**Kick-off: electric vacuum glass lifter**

A hire company that rents machines to glaziers wants a battery-powered, walk-behind vacuum lifter for large panes. We plan 200 a year. Its operators change daily and many are new to the machine, so it must itself refuse a load that it cannot carry.

**Handling**
- 600 kg held close; 300 kg at full reach, or with the pane turned to the side.
- Full reach: the pane's face at least 1.2 m ahead of the chassis.
- Centre of an upright pane raised to 2.9 m.
- Panes picked up flat from the floor, set upright, or set flat overhead.
- Full turn in the pane's own plane, and 80 mm of sideways adjustment with the wheels standing still.

**Moving about**
- Through an opening 1.2 m wide and 2.1 m high, ready to lift.
- On a trailer deck 3.2 m long; at most 1,600 kg.
- 4 km/h on the level; a 5% ramp with 600 kg.

**Power**
- Twelve panes on one charge.
- Recharged within 12 hours from a 230 V, 10 A socket.

**Safety**
- EN 13155, including its building-site rule that a second holding system keeps the pane if one fails.
- If power fails, the pane stays held for 5 minutes, sounds a warning, and can be lowered by hand.

**Use and upkeep**
- One operator, outdoors, in rain and dust.
- Batteries and pumps checked with hand tools, without removing the lifting gear.

**Our shop**
We are a steel fabricator. This volume carries no dies or moulds of its own.

## Design

## What the pane asks

I place the upright pane's face 986 mm ahead of the front axle for 600 kg, and 1,686 mm ahead for 300 kg. The tipping moments are then close:

- close: 600 × 9.81 × 0.986 = 5.8 kN·m
- far: 300 × 9.81 × 1.686 = 5.0 kN·m, plus about 1.9 because the inner boom and the head, an estimated 270 kg, move out by 0.7 m

So one counterweight serves both ratings. Seventeen steel plates, about 284 kg, sit at the tail and beside the rear steering. They give 4.4 kN·m about the front axle; frame, post and batteries add the rest.

## Choices that set the layout

| Question | Taken | Alternative | Why it loses |
|---|---|---|---|
| Reach | Boom with 700 mm telescope | Fixed boom, 1.2 m ahead of the chassis | 600 kg would tip with 8.6 kN·m instead of 5.8; with its boom level, the machine is 3.31 m long, over the 3.2 m deck |
| Grip | Six 300 mm pads | Four | 9.6 kN in shear, 1.6 times 600 kg; I want 2 |
| Driven wheels | Front | Rear | Rear load may fall to 2 kN; at 0.5 grip that pulls 1.0 kN, and the ramp asks 1.4 |
| Side support | Fold-out legs | Fixed wheels equally far out | About 2 m wide, against 1.2 m |
| Turning the head ±90° | Vane actuator | One cylinder on a crank | Its lever falls to zero at both ends |

## Holding glass twice

Inside its lip each pad measures 276 mm. At -80 kPa and a friction of 0.5, six hold 6 × 0.0598 m² × 80 kPa × 0.5 = 14.4 kN. At the alarm point of -70 kPa, 12.6 kN remain: 2.1 times 600 kg.

Three pads hang on each of two circuits, each with its own pump, tank and valve. Either triangle of pads surrounds the pane's centre. One circuit alone holds 300 kg 2.1 times over at -70 kPa, but 600 kg only 1.07 times. Twelve pads, six to a circuit, must make that 2.1, at the cost of more ballast and a larger smallest pane; their frame and that ballast have still to be worked out. The model after these notes lacks them, the raised pivot, the limiter's tilt sensor and a shorter tilt stroke; these four, a stronger transaxle, a limiter stop that keeps the pads off the hood, and the tests still open hold up its release.

The valves stay where they were put without current. Release needs two buttons held at once. On a console 218 mm wide they would stand 168 mm apart, which a large hand can still span; this one is 326 mm wide and leaves 260 mm clear between them, so that release takes both hands.

## Boom, post and lift

The boom pivots 1,020 mm up on a leaning post behind the hood and moves from -20° to +60°. Two 63 mm cylinders at 16 MPa, less 5% for seals, push 95 kN. Their lever is 279 mm at the top and 358 mm with the boom level, so they give at least 26 kN·m. The pane asks 600 × 9.81 × 2.356 = 13.9 kN·m, and the boom's own weight about 5.

The inner tube is 140 × 80 × 8. At the front wear pads 600 kg gives 5,886 N × 1.094 m = 6.4 kN·m, or 61 MPa at a section modulus of 105 cm³. The head's weight brings this to about 73 MPa, a fifth of S355's yield. Twelve shimmed acetal pads guide it, because rolled tubes vary.

## Motions at the nose

- **Side shift, 100 mm.** Two 40 mm rods stand 204 mm apart. The pane's 5.4 kN·m loads each with 26.5 kN; at 0.15 friction both drag 8 kN. The cylinder pulls 18.
- **Swing, ±90°.** The swing axis leans with the boom. At 60°, 300 kg at 783 mm asks 2.0 kN·m, and the head about 0.5. The actuator gives 3.6. Its vane leaks, so a spring-applied 3.6 kN·m brake holds it.
- **Tilt, 58° up to 104° down.** An upright 600 kg pane asks 5,886 × 0.435 = 2.6 kN·m. The linkage gives up to 7.8. At its lower end it gives 2.5, where the pane asks at most 1.8.
- **Rotation, 360°.** A self-locking worm drive gives 800 N·m, enough for a 600 kg pane gripped about 130 mm off centre.

## Standing sideways

A leg folds along each sill. Swung out, its roller stands 990 mm from the centreline, where the tyres end at 405. The hinge leans 2.8°, so the roller comes out about 10 mm above the floor and an uneven floor does not stop it. The head swings only with both legs out and pinned.

## Walking it through a site

A bought 24 V transaxle drives the front wheels. At 2,000 kg a 5% ramp and 2% rolling resistance ask 1.4 kN; the wheels pull 2 × 190 / 0.1875 = 2.0 kN at peak and 0.8 rated. The twin rear wheels steer ±90° by a folding tiller.

Two 120 Ah batteries lie low in the frame. Two minutes of pump at 110 A and two of driving at 50 A take 5.3 Ah a pane, or 64 Ah for twelve.

## Pieces for 200 a year

| Family | Material | Process | What that asks |
|---|---|---|---|
| Frame, post, lugs, 6 to 25 mm | S355 | Laser, weld | Bearing and pin seats finished after welding |
| Booms, sills, legs, pad arms | S355 tube | Saw, drill | Stock sections, square cuts |
| Hood, doors, lid, 2 mm | DC01 | Turret, laser, fold, roll | Standard tools only |
| Ballast, 25 mm | S235 | Laser | 13 and 22 kg each, with a hand slot |
| Pins | 42CrMo4 | Turn, harden, grind | Plain diameters |
| Bushes | Phosphor bronze | Turn | Pressed in, greased |
| Wheel hubs | C45 | Turn | Bolt circle 4 × 100 |
| Wear pads, rollers | Acetal | Mill, turn | Flat or round blanks |

Bought: wheels, transaxle, cylinders, power unit, actuator, worm drive, pads, vacuum gear, chain and the electrics, except for a valve board of our own.

## Refusing a load

A load limiter reads the lift cylinders' pressures and the boom's length and angle. It judges every pane as if the boom stood level, where it reaches furthest. Above 660 kg, or with less than 2 kN left on the rear wheels, it stops lift up, boom out, tilt and swing. Boom in stays free.

## Hoses, assembly and service

The hoses for the boom's nose pass a window in the bulkhead, rise behind the post and follow the telescope in an energy chain. The rotation motor's hoses are 1,870 mm long and need 1,700.

The frame is welded, bored and coated first. Wheels, legs and ballast follow, so that the chassis cannot tip when the boom comes on. Then come power unit, batteries and nose hood, the boom built on a bench, wrist, pads and hoses. Lid and doors go on last, and come off with the boom in place. Behind the doors, windows in the main plates open on both batteries' tops and on the pumps' filters. The front battery's terminals lie 68 mm ahead of the lid, under the nose hood's crown, so the doors reach 125 mm ahead of the lid and the front windows start ahead of the terminals too.

## Check against the brief

| Target | Verdict |
|---|---|
| 600 kg close, 300 kg far or aside | To be tested: the sections and drives worked above hold, but I expect little more than the limiter's 2 kN on the rear wheels at full reach; the axle loads have to be worked out from weighed parts, and ballast added if they fall short |
| 1.2 m ahead of chassis | Met: 1.43 m from the tow eyes |
| Pane centre at 2.9 m | Met for 300 kg: 3.32 m, boom out; **missed for 600 kg**, which needs the boom in and reaches 2.72 m; the pivot must rise 0.2 m, which makes the machine 2.05 m high; the longer post's foot, its hoses and the boom's reach down to the floor have to be worked out with it |
| Floor to overhead | Met for 300 kg: boom out, the pads reach the floor at 14° below level, where a pane may reach 0.93 m back from its grip before it meets the tow eyes, and 32° of lift with 58° of tilt lay it flat overhead; **missed for 600 kg**, as the boom must be out for a pane on the floor to clear the chassis. To ask the hire company: do such panes come upright on racks? |
| Full turn; 80 mm sideways | Met: 360°; 100 mm |
| Opening 1.2 × 2.1 m | Met: 1.01 × 1.85 m, and 2.05 m high with the raised pivot, so the frame for twelve pads must grow no taller |
| 3.2 m deck; 1,600 kg | Deck met: 2.85 m. Mass to be weighed: an estimated 1,400 kg, before the longer post, the six added pads and their ballast |
| 4 km/h | Met: 5 km/h |
| 5% ramp | Met on short ramps: 2.0 kN at peak against 1.4. Long ones ask more than the rated 0.8, and the longer post, added pads and ballast will exceed the 2,000 kg that this transaxle is built for, so a stronger one has to be chosen |
| Twelve panes; 12 h charge | To be tested: 64 of 120 Ah; 8 h at 15 A plus topping up |
| EN 13155 on building sites | Second holding system not yet shown at 300 kg, as 2.1 against the 2 required rests on an assumed friction of 0.5, which pull tests must confirm; **missed at 600 kg**; the rest of the standard to be tested |
| Power failure | Alarm has its own battery and knobs lower the boom; 5 min hold to be tested |
| Refuses overload | Ahead: to be tested with a test load. Pane turned aside: **missed**, as the limiter checks that the legs are out but does not hold the pane to 300 kg; it must weigh each pane with the head straight ahead, helped by a tilt sensor, lock the swing above that, and refuse one gripped aside; the limiter's five analogue inputs are taken, so a sixth, the sensor's place and its lead across the wrist have to be worked out |
| One operator | Met: walk-behind tiller and one console |
| Rain and dust | To be tested; friction on wet glass can fall well below 0.5, so pull tests on it must show whether twelve pads are enough for 600 kg |
| Service access | To be tested: doors and lid come off with the boom in place, and doors and windows open on the terminals of both batteries and on the pumps' filters; a trial must show that a spanner turns there |

Trade-offs I accept, and one fault still open:

- All six pads must seal, so a pane must measure at least about 0.76 × 1.27 m.
- Still open: beyond about 97° down, a diagonal pad frame can touch the carriage, and a low boom can bring pads against the hood and the frame's nose. The tilt cylinder's stroke must end short of 97°; the boom height at which the low pads clear hood and frame on their way down has to be worked out with it. That height falls as the boom runs out, so that panes can still be picked up from the floor; below it the limiter must stop tilt down, lift down and boom in. It does not yet, so the operator must watch the hood, and a plate on the console says so.
- The legs have no jacks; the machine leans slightly before a roller bears.
- The swing actuator is reamed together with its fork, so the two are replaced as a set.

design.py (build123d, millimetres) builds the pieces and their assembly, and ends with product, the parts list, where each made piece names the folder of its shop programs. Its other words: bodies: what moves as one, the first standing still; joins: how the copies of a body hold; joints: a tree, each at 0 in the pose drawn; stops: copies that meet at the end of a range; loops: pins that close a linkage; rolls: how it runs on the floor; springs: their two ends; cables: drawn only; order: each copy with the way it comes from, and how far; show: about six seconds of the product at work; along: threaded on before the wire is fixed; carries: the load of its use; yearly: how many are made in a year; spec: the ratings, loads, sizes and flows of such a product; drives: what moves each axis; tools: tool points with their payload. Part 1 of 7:

FILE: design.py
"""Electric vacuum glass lifter, 600 kg class: x runs to the rear, z up, the origin lies under the front axle."""

from math import acos, atan2, cos, degrees, hypot, pi, radians, sin, sqrt, tan

from build123d import *


# ---------------------------------------------------------------- stock, threads and fits
HEAVY, PLATE, LUG, STRAP, SHEET = 20, 15, 12, 6, 2
PITCH = {3: 0.5, 4: 0.7, 5: 0.8, 6: 1, 8: 1.25, 10: 1.5, 12: 1.75, 16: 2, 20: 2.5}
CLEAR = {3: 3.2, 4: 4.5, 5: 5.5, 6: 6.6, 8: 9, 10: 11, 12: 13.5, 16: 17.5}
RUNNING, PRESS, WELD_PLAY, LEAD_IN, SHOULDER = 0.06, 0.04, 0.5, 1, 2
WELD_LAND = 10  # kept free beside the 8 mm fillets of the wrist and the tilt bracket
HUB_KEYWAY, CAP_THREAD, BORE_LEAD_IN = 3.3, 22, 0.5
HUB_PRESS = 0.012  # M7 seat for a ball bearing whose outer ring turns
BUSH_PRESS, BUSH_CLOSING = 0.05, 0.04  # a bush is bored large by as much as the press closes it
SUNK_HEAD = 2.24  # ISO 10642 head, in thread diameters
KEEPER, KEEPER_EDGE, KEEPER_THREAD, PIN_HEAD = 5, 7, 6.5, 5  # a screw through the head of each load pin keeps it from turning

# ---------------------------------------------------------------- pose and ranges
STEER_POSE, STEER_RANGE = 0, 90
LIFT_POSE, LIFT_LOW, LIFT_HIGH = -3, -20, 60
REACH_STROKE = 700
SHIFT_POSE, SHIFT_RANGE = -30, 50
SWING_POSE, SWING_RANGE = 3, 90
TILT_POSE, TILT_UP, TILT_DOWN = 20, -58, 104  # the cylinder stops before the frame, upright or crosswise, meets linkage or boom; with the lift, the pane turns through 242 deg
ROLL_POSE, ROLL_RANGE = 6, 180
LEG_SWING, INDEX_LIFT, TILLER_FOLD, PAD_TRAVEL = 90, 70, 75, 12

# ---------------------------------------------------------------- hydraulics: all
WORKING_MPA, RELIEF_MPA = 16, 21
LIFT_BORE, REACH_BORE, TILT_BORE, SHIFT_BORE = (63, 35), (50, 35), (75, 30), (45, 22)  # bore and rod
SENSOR_PORT, SENSOR_LENGTH = (13, 12), 52  # G1/4 ports of the load limiter's pressure sensors

# ---------------------------------------------------------------- wheels and axles
FRONT_TYRE, FRONT_WIDTH, FRONT_RIM, FRONT_Y, FRONT_DISC_Y = 375, 140, 235, 335, 341
REAR_TYRE, REAR_WIDTH, REAR_RIM, REAR_Y, REAR_DISC_Y = 335, 100, 195, 150, 140
AXLE_Z, REAR_Z, WHEELBASE = FRONT_TYRE / 2, REAR_TYRE / 2, 1535
WHEEL_PCD, WHEEL_DISC, HUB_FLANGE, HUB_FLANGE_T, FRONT_PILOT, REAR_PILOT, TREAD_BLOCKS = 100, 4, 124, 16, 65, 75, 36
SHAFT_D, FRONT_HUB_Y, FRONT_HUB_LENGTH, HUB_KEY = 30, 290, 75, (8, 7, 50)  # DIN 6885 key
REAR_HUB_Y, REAR_HUB_LENGTH, AXLE_D, AXLE_SHOULDER, AXLE_BLEND, AXLE_THREAD, AXLE_WASHER = 112, 62, 45, 38, 0.8, 31, (21, 37, 3)
HUB_BEARING, HUB_RACE, HUB_BORE, STEER_BEARING = (30, 62, 16), 41, 54, (50, 80, 20)  # 6206 and 32010
SEAT_Z, SEAT_LENGTH, SEAT_WIDTH = 236, 130, 74
SEAT_BOLTS = [(x, 187) for x in (-45, 45)]
MOTOR_AT = (130, 290)

# ---------------------------------------------------------------- frame
NOSE_X, BULKHEAD_X, TAIL_X = -198, 1110, 1606
FRAME_Y, FRAME_BOTTOM, FRAME_TOP, FRAME_NOSE_Z, FRAME_KNEE_X, AXLE_NOTCH = 222, 104, 440, 290, 120, 48
FLOOR_Z = FRAME_BOTTOM + HEAVY
SERVICE_WINDOWS, SERVICE_Z = [(410, 790), (830, 1075)], (230, 395)  # in the main plates, behind the doors
BUMPER_WIDTH, BUMPER_TOP, BUMPER_T = 780, 226, 10
EYE_Y, EYE_Z, EYE_R, EYE_HOLE = 240, 152, 30, 22
POCKET_X, POCKET, POCKET_WALL, POCKET_LENGTH = 290, 90, 6, 740
FLOOR_X = POCKET_X + POCKET / 2
SILL, SILL_Z = (50, 100, 5), 105
SILL_TOP, SIDE_Y, SIDE_T = SILL_Z + SILL[1] / 2, FRAME_Y + HEAVY + SILL[0], 6
TOWER_Y, DECK_X, DECK_TOP, DECK_BOTTOM = 150, 1440, 575, 375
BULKHEAD_TOP, HOSE_Z, HOSE_WINDOW = 555, 365, (236, 90)
INLET_AT, INLET_D, EARTH_AT = (198, 290), 30, (198, 350)  # mains inlet and earth screw, between the bulkhead's 6 mm fillets
INLET_SCREWS = [(INLET_AT[0], INLET_AT[1] + z) for z in (-26, 26)]
ISOLATOR_AT, ISOLATOR_D, ISOLATOR_WINDOW = (1040, 495), 44, (84, 54)  # on the far side frame, away from all fillets, with its handle through the door
ISOLATOR_SCREWS = [(ISOLATOR_AT[0] + x, ISOLATOR_AT[1]) for x in (-31, 31)]
PIVOT, POST_LEAN = (1370, 1020), 14
POST_FRONT, POST_REAR, POST_Y, POST_LENGTH = -80, 70, 50, 600
POST_FRONT_TOP, POST_REAR_TOP, FOOT_TOP, FOOT_SHOULDER, POST_HOSE_HOLE = -10, -15, -320, -260, (-245, 44)
PIVOT_D, PIVOT_BOSS, PIVOT_BUSH = 40, (62, 118), (46, 45)
LIFT_PIN_D, LIFT_BASE, LIFT_EYE, LIFT_LUG_R = 35, (-126, -347), (-920, -45), 35
LIFT_Y, LIFT_FORK = 101, 52
LIFT_LUG_Y = [LIFT_Y + s * (LIFT_FORK + PLATE) / 2 for s in (-1, 1)]
LIFT_GRIP = 2 * LIFT_LUG_Y[1] + PLATE

# ---------------------------------------------------------------- hood
HOOD_Y, HOOD_TOP, HOOD_R, HOOD_SEAM_X, HOOD_END_X = 300, 602, 1150, 520, 1255
CROWN_Y, SHOULDER_ANGLE = 222, 20
HOOD_BOTTOM, LID_BOTTOM, DOOR_FOOT_X, SEAM = 157, 548, 1140, 1
DOOR_FRONT = (395, 215)  # the doors reach ahead of the lid to the front battery's terminals, above the handles of the index pins
ARCH_X, ARCH_R, ARCH_FRONT_Z = 4, 200, 240
LID_NOTCH_X = 1172
LOUVRE_W, LOUVRE_H, LOUVRE_Z, LOUVRE_PITCH, LOUVRE_ROWS = 14, 6, 278, 25, 6
NOSE_LOUVRES, DOOR_LOUVRES = (48, (235, 309)), (64, (598, 701, 804))
NOSE_SCREWS = [(503, 180), (380, 300), (380, 430)]
DOOR_SCREWS = [(540, 180), (540, 525), (1122, 180), (1190, 400), (1220, 525), (414, 240), (414, 525)]
LID_SCREWS = [(x, 558) for x in (540, 770, 1000, 1232)]
FRONT_SCREW_Z = 262
SEAM_FLANGE, SEAM_GAP, SEAM_FOAM = (288, 16), 6, 8  # half width and depth of the flanges under the seam, and the foam between them

# ---------------------------------------------------------------- ballast
BALLAST_T, BALLAST_HOLE, SIDE_PLATES, TAIL_PLATES = 25, 18, 5, 7
BALLAST_FRONT, BALLAST_Y, BALLAST_TOP = (1228, 1275), TOWER_Y + HEAVY, DECK_TOP - 3
BALLAST_HALF, TAIL_FACE = BALLAST_Y + SIDE_PLATES * BALLAST_T, TAIL_X + HEAVY + TAIL_PLATES * BALLAST_T
SIDE_STUDS, TAIL_STUDS = [(1367, 495), (1545, 495)], [(-230, 475), (230, 475)]
SIDE_STUD_LENGTH, TAIL_STUD_LENGTH = 170, 220
HAND_SLOT, HAND_SLOT_X, HAND_SLOT_Z = (90, 30), 1456, 538

# ---------------------------------------------------------------- steering and tiller
HEAD_TUBE_D, HEAD_TUBE_Z = 100, (368, 582)
STEER_SEAL, STEER_SEAT = (58, 80, 8), 30  # a lip seal outside each bearing, and the depth of their seat
SPINDLE_FOOT, SPINDLE_NECK, SPINDLE_END, SPINDLE_Z = 70, STEER_SEAL[0], 40, (128, 352, 645)
FINGER_WIDTH, FINGER_REACH, FINGER_T, STOP_D, STOP_R = 24, 80, 10, 20, 68
STEER_BEARING_Z = (HEAD_TUBE_Z[0] + STEER_SEAT - STEER_BEARING[2], HEAD_TUBE_Z[1] - STEER_SEAT + STEER_BEARING[2])  # their outer faces
TILLER_HUB, TILLER_HUB_HEIGHT, TILLER_SPACER, TILLER_KEY, TILLER_SEAT = 70, 60, 16, (12, 8, 45), 5  # DIN 6885 key
TILLER_HUB_Z = STEER_BEARING_Z[1] + TILLER_SPACER
TILLER_TUBE, TILLER_ARM_TUBE, TILLER_X, TILLER_SLOPE, TILLER_TOP = (40, 3), (45, 4), 260, 40, 965  # at full lock the head clears the raised boom's energy chain
TILLER_HEEL, KNEE_GAP, KNEE_R, KNEE_CHEEK, KNEE_BOSS, KNEE_HOLE, KNEE_STOP_D = 30, 40, 22, (95, 18), 20, 12.2, 12  # the stem folds down at its knee
KNEE_WASHER = (13, 40, (TILLER_ARM_TUBE[0] - TILLER_TUBE[0]) / 2 - 0.2)  # the stem swings freely between them
SPRING_LUG, SPRING_LUG_R, STEM_LUG_Z, ARM_LUG_AT = (34, 30, 8), 11, -8, 195  # reach, foot and thickness of the gas spring's lugs, and their places from the knee
GAS_TUBE, GAS_ROD, GAS_STROKE, GAS_LENGTH, GAS_NEWTONS, GAS_EYE = 15, 6, 80, 235, 250, (16, 8.1, 15.6)
EYE_SCREW, EYE_THREAD = (8, 16), 11  # ISO 7379 shoulder screw
TILLER_ROOT_Z = TILLER_HUB_Z + TILLER_HUB_HEIGHT / 2
TILLER_ARM = (TILLER_X - TILLER_HUB / 2) / cos(radians(TILLER_SLOPE)) - KNEE_GAP
TILLER_KNEE_Z = TILLER_ROOT_Z + (TILLER_X - TILLER_HUB / 2) * tan(radians(TILLER_SLOPE))
TILLER_BOLT_Z = TILLER_TOP - 25

# ---------------------------------------------------------------- stabilisers
LEG_X, LEG_Y = 455, 370
LEG_DROP = 2.8  # the hinge leans out: the roller, 41 up when folded, swings out to 10 above the floor, and catches the machine within 1 deg of lean
LEG_BRACKET, LEG_BRACKET_BOLTS = (110, 94, 25), [(x, z) for x in (-38, 38) for z in (107, 133)]
SILL_NUT_PLATE, SILL_NUT_Z, PLUG_WELD = (104, 50), 120, 14
DISC_Z, DISC_T, DISC_R, INDEX_R, INDEX_D, INDEX_HOLE, INDEX_LENGTH, LEG_STOP_D, LEG_STOP_X = 56, 25, 62, 45, 12, 12.5, 58, 10, 36
LEG_TUBE, LEG_START, LEG_END, LEG_Z, LEG_VENT = (50, 4), 66, 590, 91, (10, 94)  # the vent lets the welded tube breathe in the coating oven
LEG_STOP_HEAD, LEG_STOP_SHANK = (12, 10), 18
TONGUE_R, TONGUE_WIDTH, TONGUE_T, HINGE_HOLE, HINGE_PLAY = 32, 56, 35, 20.5, 0.1  # the play is set by the hinge's lock nut
TONGUE_HEEL, LEG_SWITCH, LEG_SWITCH_Z, LEG_SWITCH_SCREWS = (-22, 0, 15), (36, 18, 8), 100, (-12, 12)  # swung out, the heel faces its switch
PIN_SWITCH, PIN_SWITCH_SEAT, PIN_SWITCH_NOTCH = (8, 21, 5), 28, 10  # M8 x 1 barrel and head of the switch that sees the index pin in the outer hole
ROLLER_D, ROLLER_WIDTH, ROLLER_BORE, FORK_WIDTH, FORK_TOP, FORK_T = 100, 36, 16, 60, 146, 12

# ---------------------------------------------------------------- boom, from its pivot
BOOM_TUBE, INNER_TUBE, BOOM_Z = (120, 180, 8), (80, 140, 8), 138
BOOM_FRONT, BOOM_REAR, INNER_FRONT, INNER_REAR = -1300, 180, -1375, 50
BOOM_Y, BOOM_TOP, BOOM_BOTTOM = BOOM_TUBE[0] / 2, BOOM_Z + BOOM_TUBE[1] / 2, BOOM_Z - BOOM_TUBE[1] / 2
COLLAR_LENGTH, COLLAR_WALL = 100, 10
EAR_R, EAR_FRONT, EAR_REAR, EAR_TOP, EAR_RING = 80, -110, 135, 185, 90
BEAM_Z, GUSSET_FRONT = (-12, 13), -1060
HOOK_AT, HOOK_R, HOOK_BAR, HOOK_FOOT = (-345, 358), 35, 40, (120, 185)
WEAR_PAD, FRONT_PAD_X, REAR_PAD_X, PAD_SCREW_PITCH = (70, 46, 10.7), -1262, 8, 36
PAD_SPREAD = 31  # each tall face has two greased pads, so far from its middle, against the twist of a load held aside
REAR_PAD_SINK, PAD_SOCKET = 3, 8.5
PAD_SHIM = 1  # chosen from 0.5 to 2 to suit the rolled tubes
REACH_BASE_X, REACH_EYE_X, PIN_D = 120, -1340, 25
REACH_PORTS = [(y, 185) for y in (-22, 22)]
HAND_HOLE, COVER_T, COVER_SCREWS = (88, 128), 3, [(y, BOOM_Z + z) for y in (-36, 36) for z in (-74, 74)]  # to the cylinder's unions
TRAY_X, TRAY_Y, TRAY_Z, TRAY_T, TRAY_SCREWS = (-925, -20), (-172, -BOOM_Y - PLATE), (85, 140), 3, [(-900, 162), (-60, 162)]
CHAIN_PITCH, CHAIN_LINKS, CHAIN_X, CHAIN_Y, CHAIN_HEIGHT, CHAIN_R = 63, 15, -962, (-167, -103), 56, 77
CHAIN_LOW_Z = TRAY_Z[0] + TRAY_T + CHAIN_HEIGHT / 2
CHAIN_TOP_Z, CHAIN_BEND_X = CHAIN_LOW_Z + 2 * CHAIN_R, CHAIN_X + CHAIN_LINKS * CHAIN_PITCH
CHAIN_ANCHOR, ANCHOR_SCREWS = (-470, -390), [(x, -152) for x in (-450, -410)]
CHAIN_BOLTS, CHAIN_BOLT_SINK = [(x, 277) for x in (-1112, -1078)], 12
TANK_D, TANK_LENGTH, TANK_AT, TANK_FEET, TANK_FOOT_T, TANK_SCREW_Z = 64, 994, (-547, 110, 46), (-295, 295), 9, 96
VACUUM_BLOCK_X, VACUUM_BLOCK_SCREWS = -620, (-66, 66)
REEL_AT, REEL, REEL_FOOT, REEL_SCREWS, WIRE_EYE = (-1130, 168), (76, 50), (110, 60, 4), (-47, 47), (10.5, 22, 6)  # the boom's length and angle sensor, on its far side

# ---------------------------------------------------------------- carriage and side shift
SHIFT_X, SHIFT_Z, ROD_SPACING, ROD_D = -1437, 111, 204, 40
ROD_Z = [SHIFT_Z + s * ROD_SPACING / 2 for s in (-1, 1)]
GUIDE_BOSS, GUIDE_BOSS_BORE, SHIFT_BUSH, BUSH_SINK, WIPER = 58, 44, (48, 30), 5, 4
GUIDE_SEAT = BUSH_SINK + SHIFT_BUSH[1]
ROD_PLAY, ROD_FLOAT = 0.1, 0.3  # the chrome takes 0.04 of the play; the lower rod floats in its ears
CARRIAGE_Y, CARRIAGE_T, CARRIAGE_R, CARRIAGE_HORN = 95, 25, 37, (-1320, 175, 280)
FLANGE_X, FLANGE_WIDTH, FLANGE_HEIGHT, EAR_NOTCH = -1490, 320, 272, (-1447, 108)
SHIFT_RAM_X, SHIFT_RAM_BOLTS = -1415, [(x, z) for x in (-17, 17) for z in (-38, 38)]
VALVE_PLATE, VALVE_PLATE_T, VALVE_PLATE_BOLTS = (-1370, -1000, 180, 295), 8, [(-1347, z) for z in (200, 255)]
STACK_X, STACK_Y, STACK_TOP, SECTION_PITCH, STACK_SCREW_Z = (-1328, -1140), -175, 300, 36, 274
SECTIONS = [-1300 + k * SECTION_PITCH for k in range(4)]
PORT_Y = (-152, -120)
STACK_BOTTOM, COIL_D, COIL_HEIGHT, COIL_Y = 238, 35, 32, -143

# ---------------------------------------------------------------- wrist, from the tilt pin
KINGPIN_X, KINGPIN = -1573, (348, 44)
SWING_LENGTH, SWING_LUG_R, SWING_LUG_Y, GUSSET = 154, 60, 104, (50, 42, 8)
SWING_SHIM, FITTED_BOLT, DOWEL = 1, (21, 210), (10, 30)  # shims are chosen from 0.5 to 1.5 to suit the welded fork; DIN 609 M20 bolt
PULL_DOWEL, PULL_SEAT, PULL_THREAD = 10.01, 9.98, (6, 10)  # the ISO 8735 dowels at the actuator's hubs are m6, tight in the lugs' P7 seats
SWING_GAP = SWING_LENGTH + 2 * SWING_SHIM
SWING_BODY, SWING_COVER, SWING_HUB, SWING_PCD = 160, (86, 28), (106, 20), 84  # the knuckle is a rotary actuator, sized for the full load
SWING_BORE, SWING_SHAFT, SWING_VANE, SWING_BRAKE = 146, 44, 100, 23  # the brake lies round the upper hub
WRIST_Y, WRIST_BLOCK_X, WRIST_BLOCK_T, WRIST_Z, WRIST_FLOOR = 52, 213, 25, (-40, 146), (45, 8)
WRIST_NOSE_R, WRIST_BROW, HORN_R, HORN_ROOT_X, WRIST_HOLE = 42, (-12, 34, 22), 45, 205, (104, 25, 52)
FOOT_Y = 28  # the screws' heads stay 12 from the wrist's sides
FOOT_BOLTS = [(y, z) for y in (-FOOT_Y, FOOT_Y) for z in (-8, 96)]
FOOT_DOWELS, FOOT_DOWEL_PROUD = [(y, KINGPIN[1]) for y in (-FOOT_Y, FOOT_Y)], 12
FOOT_DOWEL_HOLE = 10.2  # in the actuator's foot, which the dowels only locate
TRUNNION, TRUNNION_D, TRUNNION_FLANGE, TRUNNION_PCD = (337, 321), 30, 66, 50
ROCKER_AT, ROCKER_ARM, ROCKER_EYE, ROCKER_Y, ROCKER_R, ROCKER_HOLE = (151, 97), 244, (186, -32), 20, (34, 26), (134, -8, 22)
LINK_LENGTH, LINK_KNEE, LINK_R, LINK_HOLE = 238, (125, -40), (22, 27), (66, -21, 14)
BOSS_D, BUSH_D, LONG_BUSH, PLAY = 44, 30, 30, 0.5
WRAPPED_D, TRUNNION_BUSH = 28, (34, 25)  # ISO 3547 wrapped bushes
LINK_Y = ROCKER_Y + LUG + PLAY
CHEEK_Y = WRIST_Y + LUG + PLAY

# ---------------------------------------------------------------- tilt bracket and slewing drive
TILT_PLATE_X, TILT_PLATE, TILT_LUG, CHEEK_R, CHEEK_Z, CHEEK_HOLE = -100, (214, 194, 24), (-110, 125), 40, (-70, 95), (-70, -15, 22)
SLEW_R, SLEW_PCD, OUTPUT_PCD, UNION_HOLE, SLEW_SPIGOT = 102, 100, 150, 40, 60
UNION_SPIGOT, CHEEK_GROMMET, SLEW_BACK = 8, 18, 30
SLEW_X, WORM_AT = TILT_PLATE_X - PLATE, (-155, -120)
SLEW_BOLTS = [(SLEW_PCD / 2 * cos(radians(a)), SLEW_PCD / 2 * sin(radians(a))) for a in range(30, 360, 60)]  # between the fillets of lugs and cheeks
OUTPUT_BOLTS = [(OUTPUT_PCD / 2 * cos(radians(a)), OUTPUT_PCD / 2 * sin(radians(a))) for a in range(0, 360, 30) if a % 90]

# ---------------------------------------------------------------- pad frame, from the spine's axis
SPINE_X, SPINE, SPINE_TOP = -266, (50, 4), 762
ARM, ARM_REACH, ARM_ROOT, TOP_ARM_Z, LOW_ARM_Z, ARM_STOP_Y = (45, 4), 475, 30, 374, -596, 460
SLEEVE, SLEEVE_LENGTH, SOCKET = (60, 4), 120, (50, 2)
SLEEVE_BOLT_Z = -42  # the cross bolt that carries the top arm's share of the pane
HUB_R, HUB_NECK, HUB_WING, HUB_REACH, HUB_FRONT_T, HUB_BOLT_R = 135, 60, 36, 200, 8, (115, 175)
HUB_HOLE, LINER_HEAD = 26, 34
CRUSH_TUBE, CRUSH_HOLE = (18, 2.5), 18.5  # the hub bolts clamp on these, not on the hollow arms
HUB_BOLTS = [p for r in HUB_BOLT_R for p in ((r, 0), (-r, 0), (0, r), (0, -r))]
MANIFOLD_SCREWS = [(-22, 22), (22, -22)]
PAD_D, PAD_Y, PAD_FACE_X, PAD_HEIGHT, PAD_PORT_R, PAD_RIBS, PAD_CHANNELS = 300, 355, -169, 42, 70, 10, 18
GUIDE_Z, GUIDE_D, GUIDE_LENGTH, STEM_D, HOLDER, HOLDER_T, NUT_PLATE = 41, 32, 62, 20, (33, 44), 8, (40, 12)
DOG_POINT, SETTING_HOLE, SETTING_Y = (7, 5), 7.5, [PAD_Y + 25 * k for k in range(-5, 3)]  # a holder's rear knob enters one of these holes in its arm
KNOB_SCREW, SHORT_KNOB_SCREW = 36, 16  # the middle holders' rear knobs are short, so that they pass the slewing motor at every setting
TIE, SPINE_TIE_Z, ARM_TIE_Y, TUBE_LANE = (12, 1.2), -510, -170, 4.5
SPRING_OUTER, SPRING_WIRE, SPRING_COILS, SPRING_FITTED, SPRING_FREE = 30, 2.5, 3, 34, 44

# ---------------------------------------------------------------- console
CONSOLE_X, CONSOLE_Y, CONSOLE_Z, CONSOLE_LOW, CONSOLE_SLOPE = (1290, 1480), (-383, -57), 797, 36, 5
CONSOLE_ARM, CONSOLE_ARM_Y, CONSOLE_ARM_W, STRUT, STRUT_Y = (60, 40, 4), (-370, 50), -288, 30, (-343, -100)
LID_SKIRT, DRIP_EDGE, CLINCH_HOLE, CONSOLE_SCREWS = 19, 4, 5.4, [(y, -12) for y in (-110, 110)]
TOGGLES, TOGGLE_HOLE = [(-62, -11 + 26 * k) for k in range(6)], 12
STOP_BUTTON, GRIP_BUTTON, BATTERY_GAUGE, PANEL_HOLE, GAUGE_HOLE = (45, 116), (45, 66), (45, 6), 22, 52
RELEASE_A, SPEED_KNOB, ALARM, KEY_SWITCH, RELEASE_B = (70, -138), *[(-18, 12 + 42 * k) for k in range(4)]  # 260 clear between the release buttons, more than a hand spans
WARNING_AT, WARNING = (-25, -95), (110, 80, 1)
PANEL_DEVICES = [STOP_BUTTON, GRIP_BUTTON, RELEASE_A, SPEED_KNOB, ALARM, KEY_SWITCH, RELEASE_B]
CONSOLE_LEAD, GROMMET_HOLE, GROMMET_BORE = (1436, -100), 30, 22

# ---------------------------------------------------------------- under the hood: all
BATTERY, BATTERY_X, TERMINAL_Y, CLAMP_X, CLAMP_BAR = (175, 410, 230), (452, 627), 170, (347, 732), (40, 8)
BATTERY_TOP, CLEAT = FLOOR_Z + BATTERY[2], (40, 12)
SHELF_X, SHELF_T, SHELF_SCREW_X, SHELF_NOTCH = (330, 780), 5, (360, 730), 44
SHELF_Z = FRAME_TOP + SHELF_T
POWER_UNIT_X, POWER_UNIT_BOLTS = 880, [(x, y) for x in (-112, 112) for y in (-150, 150)]
PUMP_AT, PUMP_SCREWS = [(1058, y) for y in (-108, 108)], [(x, y) for x in (-34, 34) for y in (-40, 40)]
FUSE_AT, CONTACTOR_AT, CONTROLLER_AT, CHARGER_AT, RECEIVER_AT = (385, -120), (385, 15), (540, -50), (460, 165), (680, 185)
FUSE, CONTACTOR, CONTROLLER, CHARGER, RECEIVER = (36, 100, 30), (56, 60, 62), (150, 120, 48), (200, 100, 60), (100, 70, 40)
LIMITER_AT, LIMITER, BACKUP_AT, BACKUP = (540, 62), (110, 76, 40), (540, -195), (60, 34, 24)
BOARD_AT, BOARD, BOARD_CORNER, BOARD_HOLES, STANDOFF = (705, 25), (130, 220, 1.6), 3, [(x, y) for x in (-59, 59) for y in (-104, 0, 104)], 12
# Plugs on the valve board, in its own coordinates
PLUGS = {"supply": (-56, -82), "contactor": (-55, -16), "console": (-55, 30), "receiver": (-55, 76),
         "pumps": (52, -86), "boom": (52, -58), "base": (52, -22), "nose": (52, 24), "limiter": (52, 72), "backup": (52, 90)}


# ================================================================ geometry helpers
def polar(r, angle):
    return r * cos(radians(angle)), r * sin(radians(angle))


def turned(point, angle):
    (a, b), (c, s) = point, polar(1, angle)
    return a * c - b * s, a * s + b * c


def heading(a, b):
    return degrees(atan2(b[1] - a[1], b[0] - a[0]))


def apart(a, b):
    return hypot(b[0] - a[0], b[1] - a[1])


def plus(a, b):
    return tuple(u + v for u, v in zip(a, b))


def spot(frame, x=0, y=0, z=0):
    return [round(v, 3) for v in (frame * Pos(x, y, z)).position]


def way(frame, x, y, z):
    return [round(v, 6) for v in ((frame * Pos(x, y, z)).position - frame.position).normalized()]


def side_view(frame, x, z):
    place = (frame * Pos(x, 0, z)).position
    return place.X, place.Z


def at_xz(point, y=0):
    return Pos(point[0], y, point[1])


def aimed(base, eye):
    """The frame of a cylinder that stands on base and points its -x at eye."""
    return at_xz(base) * Rot(0, 180 - heading(base, eye), 0)


def linkage(tilt):
    """The rocker's angle, and where its link pin, the bracket's link pin and the rod eye lie."""
    lug = turned(TILT_LUG, tilt)
    span = apart(ROCKER_AT, lug)
    angle = heading(ROCKER_AT, lug) % 360 - degrees(acos((ROCKER_ARM**2 + span**2 - LINK_LENGTH**2) / (2 * ROCKER_ARM * span)))
    return angle, plus(ROCKER_AT, polar(ROCKER_ARM, angle)), lug, plus(ROCKER_AT, turned(ROCKER_EYE, angle))


def lift_length(lift):
    return apart(side_view(POST, *LIFT_BASE), plus(PIVOT, turned(LIFT_EYE, -lift)))


def tilt_length(tilt):
    return apart(TRUNNION, linkage(tilt)[3])


def post_x(face, z):
    """Where a face of the leaning post passes the height z."""
    return PIVOT[0] + face / cos(radians(POST_LEAN)) + (z - PIVOT[1]) * tan(radians(POST_LEAN))


SIDES = (-1, 1)
UP, DOWN, NEAR, FAR, FRONT, REAR = Rot(0, 0, 0), Rot(180, 0, 0), Rot(90, 0, 0), Rot(-90, 0, 0), Rot(0, -90, 0), Rot(0, 90, 0)
OUT = {-1: NEAR, 1: FAR}
WORLD = Pos(0, 0, 0)
POST = at_xz(PIVOT) * Rot(0, POST_LEAN, 0)
BOOM = at_xz(PIVOT) * Rot(0, LIFT_POSE, 0)
SHIFT = BOOM * Pos(0, SHIFT_POSE, 0)
KING = SHIFT * Pos(KINGPIN_X, 0, SHIFT_Z)
WRIST = KING * Rot(0, 0, SWING_POSE) * Pos(-KINGPIN[0], 0, -KINGPIN[1])
TILT = WRIST * Rot(0, -TILT_POSE, 0)
HEAD = TILT * Pos(SPINE_X, 0, 0) * Rot(ROLL_POSE, 0, 0)
STEER = Pos(WHEELBASE, 0, 0) * Rot(0, 0, STEER_POSE)
ROCKER_ANGLE, LINK_TOP, LINK_FOOT, TILT_EYE = linkage(TILT_POSE)
ROCKER = WRIST * at_xz(ROCKER_AT) * Rot(0, -ROCKER_ANGLE, 0)
LINK = WRIST * at_xz(LINK_TOP) * Rot(0, -heading(LINK_TOP, LINK_FOOT), 0)
TILT_RAM = WRIST * aimed(TRUNNION, TILT_EYE)
LIFT_RAM = aimed(side_view(POST, *LIFT_BASE), side_view(BOOM, *LIFT_EYE))
FRONT_WHEELS = [Pos(0, 0, AXLE_Z) * OUT[s] for s in SIDES]
REAR_WHEELS = [STEER * Pos(0, 0, REAR_Z) * OUT[s] for s in SIDES]
KNEE = STEER * Pos(TILLER_X, 0, TILLER_KNEE_Z)
LEGS = [Pos(LEG_X, s * LEG_Y, LEG_Z) * Rot(-s * LEG_DROP, 0, 0) * Pos(0, 0, -LEG_Z) for s in SIDES]
HOLDERS = [HEAD * Pos(0, s * PAD_Y, z) * flip for z, flip in ((TOP_ARM_Z, UP), (0, DOWN), (LOW_ARM_Z, UP)) for s in SIDES]
STEMS = [holder * Pos(0, 0, GUIDE_Z) * REAR for holder in HOLDERS]
PAD_TURNS = [0, 180, 180, 0, 0, 180]  # each pad's port looks toward the spine
BOOM_FACES = [BOOM * Pos(0, 0, BOOM_Z) * Rot(a, 0, 0) for a in (0, 90, 180, 270)]
CONSOLE_MID = [sum(CONSOLE_X) / 2, sum(CONSOLE_Y) / 2]
CONSOLE_HIGH = CONSOLE_LOW + (CONSOLE_Y[1] - CONSOLE_Y[0]) * tan(radians(CONSOLE_SLOPE))
PANEL = Pos(*CONSOLE_MID, CONSOLE_Z + (CONSOLE_LOW + CONSOLE_HIGH) / 2) * Rot(CONSOLE_SLOPE, 0, 0)
STRUT_X, STRUT_Z = side_view(POST, POST_REAR + CONSOLE_ARM[0] / 2, CONSOLE_ARM_W + CONSOLE_ARM[1] / 2)


def outline(*corners):
    """A face through corners (u, v), or (u, v, radius) where the corner is rounded."""
    face = Face(Wire.make_polygon([(u, v, 0) for u, v, *_ in corners]))
    for u, v, *radius in corners:
        if radius:
            face = face.fillet_2d(radius[0], [face.vertices().sort_by_distance((u, v, 0))[0]])
    return face if face.normal_at().Z > 0 else -face


def belt(*circles):
    """The face inside a belt laid anticlockwise round circles (u, v, radius); a radius of 0 is a corner."""
    normals = [heading(a, b) - degrees(acos((a[2] - b[2]) / apart(a, b))) for a, b in zip(circles, circles[1:] + circles[:1])]
    edges = []
    for k, (circle, after) in enumerate(zip(circles, circles[1:] + circles[:1])):
        start, sweep = normals[k - 1], (normals[k] - normals[k - 1]) % 360
        if circle[2]:
            edges.append(Edge.make_three_point_arc(*[plus(circle, polar(circle[2], start + sweep * f)) for f in (0, 0.5, 1)]))
        edges.append(Edge.make_line(plus(circle, polar(circle[2], normals[k])), plus(after, polar(after[2], normals[k]))))
    return Face(Wire(edges))


def holes(d, *places):
    """Round holes in the sketch that is being drawn."""
    with Locations(*places):
        Circle(d / 2, mode=Mode.SUBTRACT)


def block(x, y, z, mode=Mode.ADD, round_about=None, radius=0):
    """A block between two x, two y and two z, with the edges along one axis rounded."""
    solid = Solid.make_box(x[1] - x[0], y[1] - y[0], z[1] - z[0], Plane((x[0], y[0], z[0])))
    add(solid.fillet(radius, solid.edges().filter_by(round_about)) if radius else solid, mode=mode)


def barrel(d, start, end, mode=Mode.ADD):
    line = Vector(end) - Vector(start)
    add(Solid.make_cylinder(d / 2, line.length, Plane(start, z_dir=line)), mode=mode)


def spun(*profile):
    """The half section (radius, z) of a round piece, ready to be revolved about z."""
    return Plane.XZ * outline(*profile)


def drilled(d, depth, *places):
    """Plain holes; each place stands on the mouth with its z pointing out."""
    add([place * Pos(0, 0, -depth) * Solid.make_cylinder(d / 2, depth) for place in places], mode=Mode.SUBTRACT)


def tapped(size, depth, *places):
    """Blind threads, with the tap drill three pitches deeper."""
    core, floor = (size - PITCH[size]) / 2, depth + 3 * PITCH[size]
    hole = Solid.revolve(spun((0, 0), (size / 2, 0), (size / 2, -depth), (core, -depth), (core, -floor), (0, -floor - core / tan(radians(59)))), 360, Axis.Z)
    add([place * hole for place in places], mode=Mode.SUBTRACT)


def keeper_thread(point, d, turn, t):
    """For the keeper screw of the pin d at this point, in the far face of an ear t thick."""
    tapped(KEEPER, KEEPER_THREAD, at_xz(plus(point, polar(d / 2 + KEEPER_EDGE, turn)), t / 2) * FAR)


def lead_ins(part, *sizes):
    """Chamfers both mouths of the seats of these diameters."""
    mouths = [edge for edge in part.edges().filter_by(GeomType.CIRCLE) if edge.is_closed and any(abs(2 * edge.radius - d) < 0.01 for d in sizes)]
    chamfer(mouths, BORE_LEAD_IN)


def hexagon(across, z0, z1):
    extrude(Pos(0, 0, z0) * outline(*[polar(across / sqrt(3), a) for a in range(0, 360, 60)]), z1 - z0)


def tube_section(w, h, wall):
    """EN 10219 hollow section, whose corner radius is twice the wall."""
    RectangleRounded(w, h, 2 * wall)
    RectangleRounded(w - 2 * wall, h - 2 * wall, wall, mode=Mode.SUBTRACT)


def square_tube(tube, plane, start, end):
    with BuildSketch(plane.offset(start)) as section:
        tube_section(tube[0], tube[0], tube[1])
    extrude(section.sketch, amount=end - start)


def folded(t, *line):
    """The section of sheet t thick that lies left of a line, bent with an inside radius of t."""
    normals = [heading(a, b) + 90 for a, b in zip(line, line[1:])]
    outer, inner = [line[0]], [plus(line[0], polar(t, normals[0]))]
    for point, a, b in zip(line[1:], normals, normals[1:]):
        bend = (b - a + 180) % 360 - 180
        outer.append((*point, 2 * t if bend > 0 else t))
        inner.append((*plus(point, polar(t / cos(radians(bend / 2)), a + bend / 2)), t if bend > 0 else 2 * t))
    return outline(*outer, line[-1], plus(line[-1], polar(t, normals[-1])), *inner[::-1])


def circle_of(d, count, start=45):
    return [polar(d / 2, start + k * 360 / count) for k in range(count)]


# ================================================================ welded frame
def make_main_plate():
    pocket = POCKET / 2 + WELD_PLAY
    with BuildPart() as p:
        with BuildSketch(Plane.XZ):
            add(outline((NOSE_X, FRAME_BOTTOM), (-AXLE_NOTCH, FRAME_BOTTOM), (-AXLE_NOTCH, SEAT_Z, 20), (AXLE_NOTCH, SEAT_Z, 20), (AXLE_NOTCH, FRAME_BOTTOM),
                        (POCKET_X - pocket, FRAME_BOTTOM), (POCKET_X - pocket, FRAME_BOTTOM + POCKET / 2, 10), (POCKET_X + pocket, FRAME_BOTTOM + POCKET / 2, 10),
                        (POCKET_X + pocket, FRAME_BOTTOM), (BULKHEAD_X, FRAME_BOTTOM), (BULKHEAD_X, FRAME_TOP), (FRAME_KNEE_X, FRAME_TOP, 100), (NOSE_X, FRAME_NOSE_Z)))
            for front, rear in SERVICE_WINDOWS:
                with Locations((front, SERVICE_Z[0])):
                    RectangleRounded(rear - front, SERVICE_Z[1] - SERVICE_Z[0], 30, align=(Align.MIN, Align.MIN), mode=Mode.SUBTRACT)
        extrude(amount=HEAVY / 2, both=True)
        tapped(6, 12, Pos(NOSE_X, 0, FRONT_SCREW_Z) * FRONT)
        tapped(8, 16, *[Pos(x, 0, FRAME_TOP) for x in SHELF_SCREW_X])
    return p.part


def make_floor_plate():
    with BuildPart() as p:
        with BuildSketch():
            with Locations((FLOOR_X, 0)):
                Rectangle(BULKHEAD_X - FLOOR_X, 2 * FRAME_Y, align=(Align.MIN, Align.CENTER))
            holes(8, *[(x, 0) for x in CLAMP_X], *[plus((POWER_UNIT_X, 0), b) for b in POWER_UNIT_BOLTS])
            holes(6, *[plus(at, s) for at in PUMP_AT for s in PUMP_SCREWS])
        extrude(amount=HEAVY)
    return p.part


def make_bulkhead():
    with BuildPart() as p:
        with BuildSketch(Plane.YZ):
            add(outline((-SIDE_Y, FRAME_BOTTOM), (SIDE_Y, FRAME_BOTTOM), (SIDE_Y, BULKHEAD_TOP - 50), (FRAME_Y, BULKHEAD_TOP), (-FRAME_Y, BULKHEAD_TOP), (-SIDE_Y, BULKHEAD_TOP - 50)))
            with Locations((0, HOSE_Z)):
                RectangleRounded(*HOSE_WINDOW, 20, mode=Mode.SUBTRACT)
            with Locations(*[(s * SIDE_Y, DOOR_SCREWS[2][1]) for s in SIDES]):  # room for the door screws' tips
                Rectangle(20, 24, mode=Mode.SUBTRACT)
            holes(INLET_D + 1, INLET_AT)
        extrude(amount=HEAVY)
        tapped(5, 10, *[Pos(HEAVY, *at) * REAR for at in INLET_SCREWS])
        tapped(5, 11, Pos(0, *EARTH_AT) * FRONT)
    return p.part


def make_bumper():
    with BuildPart() as p:
        with BuildSketch(Plane.YZ):
            with Locations((0, FRAME_BOTTOM)):
                RectangleRounded(BUMPER_WIDTH, BUMPER_TOP - FRAME_BOTTOM, 8, align=(Align.CENTER, Align.MIN))
        extrude(amount=-BUMPER_T)
    return p.part


def make_tow_eye():
    with BuildPart() as p:
        with BuildSketch(Plane.XZ):
            add(belt((0, -EYE_R - 4, 0), (0, EYE_R + 4, 0), (-EYE_HOLE - 2, 0, EYE_HOLE)))
            holes(EYE_HOLE, (-EYE_HOLE - 2, 0))
        extrude(amount=BUMPER_T / 2, both=True)
    return p.part


def make_axle_seat():
    with BuildPart() as p:
        with BuildSketch():
            with Locations((0, FRAME_Y)):
                Rectangle(SEAT_LENGTH, SEAT_WIDTH, align=(Align.CENTER, Align.MAX))
            holes(CLEAR[12], *SEAT_BOLTS)
        extrude(amount=PLATE)
    return p.part


def make_fork_pocket():
    with BuildPart() as p:
        with BuildSketch(Plane.XZ):
            tube_section(POCKET, POCKET, POCKET_WALL)
        extrude(amount=POCKET_LENGTH / 2, both=True)
    return p.part


def sill(side):
    """The stabiliser's nut plate is plug-welded behind its outer wall."""
    with BuildPart() as p:
        with BuildSketch(Plane.YZ.offset(FLOOR_X)):
            tube_section(*SILL)
        extrude(amount=BULKHEAD_X - FLOOR_X)
        drilled(CLEAR[12], SILL[2], *[Pos(LEG_X + x, side * SILL[0] / 2, z - SILL_Z) * OUT[side] for x, z in LEG_BRACKET_BOLTS])
        drilled(PLUG_WELD, SILL[2], Pos(LEG_X, side * SILL[0] / 2, SILL_NUT_Z - SILL_Z) * OUT[side])
    return p.part


def make_left_sill():
    return sill(-1)


def make_right_sill():
    return sill(1)


def make_sill_nut_plate():
    with BuildPart() as p:
        with BuildSketch(Plane.XZ):
            with Locations((0, SILL_NUT_Z)):
                RectangleRounded(*SILL_NUT_PLATE, 4)
            holes(12, *LEG_BRACKET_BOLTS)
        extrude(amount=PLATE / 2, both=True)
    return p.part


def make_side_frame():
    """Carries the hood, the door and the lid, and on the far side the isolator."""
    front, top, bar = NOSE_SCREWS[1][0] - 18, LID_SCREWS[0][1] + 10, 72
    foot, (seat_x, seat_z) = SILL_Z - SILL[1] / 2 + 8, plus(ISOLATOR_AT, (-55, -45))
    with BuildPart() as p:
        with BuildSketch(Plane.XZ):
            add(outline((FLOOR_X + 8, foot), (DOOR_FOOT_X - 25, foot), (HOOD_END_X - 4, top), (HOOD_SEAM_X - 35, top), (front, top - 20), (front, SILL_TOP), (FLOOR_X + 8, SILL_TOP)))
            add(outline((front + bar, SILL_TOP + 45, 20), (BULKHEAD_X - 25, SILL_TOP + 45, 20), (BULKHEAD_X - 25, seat_z, 20), (seat_x, seat_z, 20), (seat_x, top - 60, 20),
                        (front + bar, top - 60, 20)), mode=Mode.SUBTRACT)
            holes(ISOLATOR_D + 1, ISOLATOR_AT)
            holes(5, *ISOLATOR_SCREWS)
            holes(6, *NOSE_SCREWS, *DOOR_SCREWS, *LID_SCREWS)
            holes(CLEAR[12], *[(LEG_X + x, z) for x, z in LEG_BRACKET_BOLTS])
        extrude(amount=SIDE_T / 2, both=True)
    return p.part


def make_tower_plate():
    root, front, rear = BULKHEAD_X + HEAVY, POST_FRONT - 4, POST_REAR + 4
    with BuildPart() as p:
        with BuildSketch(Plane.XZ):
            add(outline((root, FRAME_BOTTOM + 50), (root + 30, FRAME_BOTTOM + 50), (BALLAST_FRONT[0], DECK_BOTTOM, 30), (TAIL_X, DECK_BOTTOM), (TAIL_X, DECK_TOP),
                        (post_x(rear, DECK_TOP), DECK_TOP, 15), side_view(POST, rear, FOOT_TOP), side_view(POST, front, FOOT_TOP),
                        (post_x(front, BULKHEAD_TOP), BULKHEAD_TOP, 10), (root, BULKHEAD_TOP)))
            holes(16, *SIDE_STUDS)
        extrude(amount=HEAVY / 2, both=True)
    return p.part


def make_deck():
    with BuildPart() as p:
        with BuildSketch():
            with Locations((DECK_X - WHEELBASE, 0)):
                Rectangle(TAIL_X - DECK_X, 2 * TOWER_Y, align=(Align.MIN, Align.CENTER))
            holes(HEAD_TUBE_D + WELD_PLAY, (0, 0))
        extrude(amount=HEAVY)
    return p.part


def make_tail_plate():
    with BuildPart() as p:
        with BuildSketch(Plane.YZ):
            with Locations((0, DECK_BOTTOM)):
                RectangleRounded(2 * BALLAST_HALF, DECK_TOP - DECK_BOTTOM, 8, align=(Align.CENTER, Align.MIN))
            holes(16, *TAIL_STUDS)
        extrude(amount=HEAVY)
    return p.part


def shouldered(d, length, between, middle=0):
    """The outside of a boss whose ends pass through two plates, which stop on its shoulders."""
    r, c = d / 2, LEAD_IN
    half = [(r + SHOULDER, between / 2), (r, between / 2), (r, length / 2 - c), (r - c, length / 2)]
    return [*[(u, middle - v) for u, v in half[::-1]], *[(u, middle + v) for u, v in half]]


def nipple_seat(d):
    return Pos(0, d / 2 + SHOULDER, 0) * FAR


def boss(d, bore, length, between):
    """Takes a bush at each end; a nipple on its +y side fills the room between them with grease."""
    b, half, c = bore / 2, length / 2, LEAD_IN
    with BuildPart() as p:
        revolve(spun((b, c - half), (b + c, -half), *shouldered(d, length, between), (b + c, half), (b, half - c)), Axis.Z)
        drilled(6, d / 2, nipple_seat(d))
    return p.part


def make_head_tube():
    """Its shoulders set the two decks apart; a nipple fills it with grease."""
    length, seat, bore, c = HEAD_TUBE_Z[1] - HEAD_TUBE_Z[0], (STEER_BEARING[1] - PRESS) / 2, STEER_BEARING[1] / 2 - 5, LEAD_IN
    with BuildPart() as p:
        revolve(spun((seat + c, 0), *shouldered(HEAD_TUBE_D, length, DECK_TOP - DECK_BOTTOM - 2 * HEAVY, length / 2), (seat + c, length), (seat, length - c), (seat, length - STEER_SEAT),
                     (bore, length - STEER_SEAT), (bore, STEER_SEAT), (seat, STEER_SEAT), (seat, c)), Axis.Z)
        drilled(6, HEAD_TUBE_D / 2, Pos(0, 0, length / 2) * nipple_seat(HEAD_TUBE_D))
    return p.part


def make_steering_stop():
    with BuildPart() as p:
        Cylinder(STOP_D / 2, DECK_BOTTOM - SPINDLE_Z[1] + 2, align=(Align.CENTER, Align.CENTER, Align.MAX))
    return p.part


def post_wall(top):
    half = [(TOWER_Y, -POST_LENGTH), (TOWER_Y, FOOT_TOP), (POST_Y, FOOT_SHOULDER, 20), (POST_Y, top)]
    return outline(*half, *[(-y, *rest) for y, *rest in half[::-1]])


def make_post_front():
    with BuildPart() as p:
        with BuildSketch(Plane.YZ):
            add(post_wall(POST_FRONT_TOP))
            holes(POST_HOSE_HOLE[1], (0, POST_HOSE_HOLE[0]))
        extrude(amount=PLATE)
    return p.part


def make_post_rear():
    with BuildPart() as p:
        with BuildSketch(Plane.YZ):
            add(post_wall(POST_REAR_TOP))
        extrude(amount=-PLATE)
    return p.part


def make_post_side():
    front, rear = POST_FRONT + PLATE, POST_REAR - PLATE
    with BuildPart() as p:
        with BuildSketch(Plane.XZ):
            add(belt((front, -POST_LENGTH, 0), (rear, -POST_LENGTH, 0), (rear, POST_REAR_TOP, 0), (0, 0, BOOM_BOTTOM - 4), (front, POST_FRONT_TOP, 0)))
            holes(PIVOT_BOSS[0] + WELD_PLAY, (0, 0))
        extrude(amount=LUG / 2, both=True)
    return p.part


FOOT_SLOPE = degrees(atan2(FOOT_SHOULDER - FOOT_TOP, TOWER_Y - POST_Y))


def make_foot_cover():
    length = (TOWER_Y - POST_Y - STRAP * sin(radians(FOOT_SLOPE))) / cos(radians(FOOT_SLOPE))
    with BuildPart() as p:
        with BuildSketch(Plane.XY.offset(-STRAP / 2)):
            Rectangle(POST_REAR - POST_FRONT - 2 * PLATE, length)
        extrude(amount=STRAP)
    return p.part


def sleeve(outer, bore, length, z=0):
    """A ring's half section, with a lead-in at all four corners."""
    r, b, c = outer / 2, bore / 2, min(LEAD_IN, (outer - bore) / 12)
    return spun((b + c, z), (r - c, z), (r, z + c), (r, z + length - c), (r - c, z + length), (b + c, z + length), (b, z + length - c), (b, z + c))


def make_pivot_boss():
    return boss(PIVOT_BOSS[0], PIVOT_BUSH[0], PIVOT_BOSS[1], 2 * (POST_Y - LUG))


def make_base_lug():
    root = POST_FRONT - LIFT_BASE[0]
    with BuildPart() as p:
        with BuildSketch(Plane.XZ):
            add(belt((root, -LIFT_LUG_R - 12, 0), (root, LIFT_LUG_R - 4, 0), (0, 0, LIFT_LUG_R)))
            holes(LIFT_PIN_D, (0, 0))
        extrude(amount=PLATE / 2, both=True)
        keeper_thread((0, 0), LIFT_PIN_D, 0, PLATE)
        lead_ins(p, LIFT_PIN_D)
    return p.part


def make_console_arm():
    with BuildPart() as p:
        with BuildSketch(Plane.XZ.offset(-CONSOLE_ARM_Y[1])):
            tube_section(*CONSOLE_ARM)
        extrude(amount=CONSOLE_ARM_Y[1] - CONSOLE_ARM_Y[0])
    return p.part


def make_console_strut():
    height, cut = CONSOLE_Z - STRUT_Z, STRUT / 2 * tan(radians(POST_LEAN))
    with BuildPart() as p:
        with BuildSketch(Plane.XZ):
            add(outline((-STRUT / 2, cut), (STRUT / 2, -cut), (STRUT / 2, height), (-STRUT / 2, height)))
        extrude(amount=STRUT / 2, both=True)
        tapped(8, 16, Pos(0, 0, height))
    return p.part


# ================================================================ hood
HOOD_INNER_R, HOOD_INNER_Y, HOOD_AXIS_Z = HOOD_R - SHEET, HOOD_Y - SHEET, HOOD_TOP - HOOD_R
HOOD_SWEEP = degrees(acos(sqrt(1 - ((HOOD_SEAM_X - NOSE_X) / HOOD_INNER_R) ** 2)))

def crease(angle):
    """Where crown and shoulder meet inside, so many degrees ahead of the seam."""
    up, ahead = polar(HOOD_INNER_R, angle)
    return HOOD_SEAM_X - ahead, CROWN_Y - (HOOD_INNER_R - up) * tan(radians(SHOULDER_ANGLE / 2)), HOOD_AXIS_Z + up


def eaves(angle):
    """Where shoulder and side meet inside, seen from the side."""
    x, y, z = crease(angle)
    return x, z - (HOOD_INNER_Y - y) * tan(radians(SHOULDER_ANGLE))


MITRE_Y = CROWN_Y - HOOD_INNER_R * tan(radians(SHOULDER_ANGLE / 2))  # where the two rolled sheets' axes cross


def rolled_face(slope, keep):
    """The part of the hood's inner cylinder, leaning by slope, that lies within the section keep."""
    arc = Edge.make_three_point_arc(*[(-polar(HOOD_INNER_R, a)[1], -2 * HOOD_R / 3, polar(HOOD_INNER_R, a)[0]) for a in (0, HOOD_SWEEP / 2, HOOD_SWEEP)])
    face = Pos(HOOD_SEAM_X, MITRE_Y, HOOD_AXIS_Z) * Rot(-slope, 0, 0) * Face.extrude(arc, (0, 2 * HOOD_R, 0))
    face = (face & Solid.extrude(Plane.YZ.offset(NOSE_X - 50) * keep, (HOOD_R, 0, 0))).faces()[0]
    return face if face.normal_at().Z > 0 else -face


def mitre_at(z):
    return MITRE_Y + (z - HOOD_AXIS_Z) * tan(radians(SHOULDER_ANGLE / 2)), z


def make_hood_crown():
    low, high = mitre_at(HOOD_BOTTOM), mitre_at(HOOD_TOP + 20)
    with BuildPart() as p:
        thicken(rolled_face(0, outline(low, high, (-high[0], high[1]), (-low[0], low[1]))), SHEET)
    return p.part


def hood_shoulder():
    low, high = mitre_at(HOOD_BOTTOM), mitre_at(HOOD_TOP + 20)
    return rolled_face(SHOULDER_ANGLE, outline(low, (HOOD_INNER_Y, low[1]), (HOOD_INNER_Y, high[1]), high))


def make_right_shoulder():
    with BuildPart() as p:
        thicken(hood_shoulder(), SHEET)
    return p.part


def make_left_shoulder():
    with BuildPart() as p:
        thicken(hood_shoulder(), SHEET)
        mirror(about=Plane.XZ, mode=Mode.REPLACE)
    return p.part


def make_hood_front():
    _, y, z = crease(HOOD_SWEEP)
    low = eaves(HOOD_SWEEP)[1]
    half = [(HOOD_INNER_Y, BUMPER_TOP + SEAM), (HOOD_INNER_Y, low), (y, z)]
    with BuildPart() as p:
        with BuildSketch(Plane.YZ):
            add(outline(*half, *[(-u, v) for u, v in half[::-1]]))
            holes(CLEAR[6], *[(s * (FRAME_Y + HEAVY / 2), FRONT_SCREW_Z) for s in SIDES])
        extrude(amount=-SHEET)
    return p.part


def louvre_places(columns):
    return [(x, LOUVRE_Z + k * LOUVRE_PITCH) for x in columns for k in range(LOUVRE_ROWS)]


def louvres(length, columns):
    """Pressed outward from a sheet that lies on Plane.XZ, and open below."""
    a, b, h = length / 2, LOUVRE_W / 2, LOUVRE_H
    roof = Solid.extrude(Plane.YZ.offset(-a) * outline((-b, 0), (b, 0), (-b, h)), (length, 0, 0))
    hips = Solid.make_loft([Wire.make_polygon([(-a + k, -b, k), (a - k, -b, k), (a - k, b, k), (-a + k, b, k)]) for k in (0, h)], ruled=True)
    form = (roof & hips).solids()[0]
    add([Plane.XZ * Pos(x, z, SHEET) * form for x, z in louvre_places(columns)])
    add([Plane.XZ * Pos(x, z, 0) * form for x, z in louvre_places(columns)], mode=Mode.SUBTRACT)


def hood_side_outline():
    arch = lambda z, s: (ARCH_X + s * sqrt(ARCH_R**2 - (z - AXLE_Z) ** 2), z)
    corners = [arch(HOOD_BOTTOM, 1), (HOOD_SEAM_X, HOOD_BOTTOM), (HOOD_SEAM_X, DOOR_FRONT[1]), DOOR_FRONT, (DOOR_FRONT[0], LID_BOTTOM), (HOOD_SEAM_X, LID_BOTTOM), eaves(0)]
    foot = [eaves(HOOD_SWEEP), (NOSE_X, ARCH_FRONT_Z + 20), arch(ARCH_FRONT_Z + 20, -1)]
    return Face(Wire([
        *[Edge.make_line(a, b) for run in (corners, foot) for a, b in zip(run, run[1:])],
        *[Edge.make_three_point_arc(*[eaves(HOOD_SWEEP * (k + f) / 2) for f in (0, 0.5, 1)]) for k in range(2)],
        Edge.make_three_point_arc(foot[-1], (ARCH_X, AXLE_Z + ARCH_R), corners[0])]))


def door_outline():
    top = LID_BOTTOM - SEAM
    x, z = plus(DOOR_FRONT, (SEAM, SEAM))
    return outline((HOOD_SEAM_X + SEAM, HOOD_BOTTOM), (DOOR_FOOT_X, HOOD_BOTTOM), (HOOD_END_X - 6, top), (x, top), (x, z), (HOOD_SEAM_X + SEAM, z))
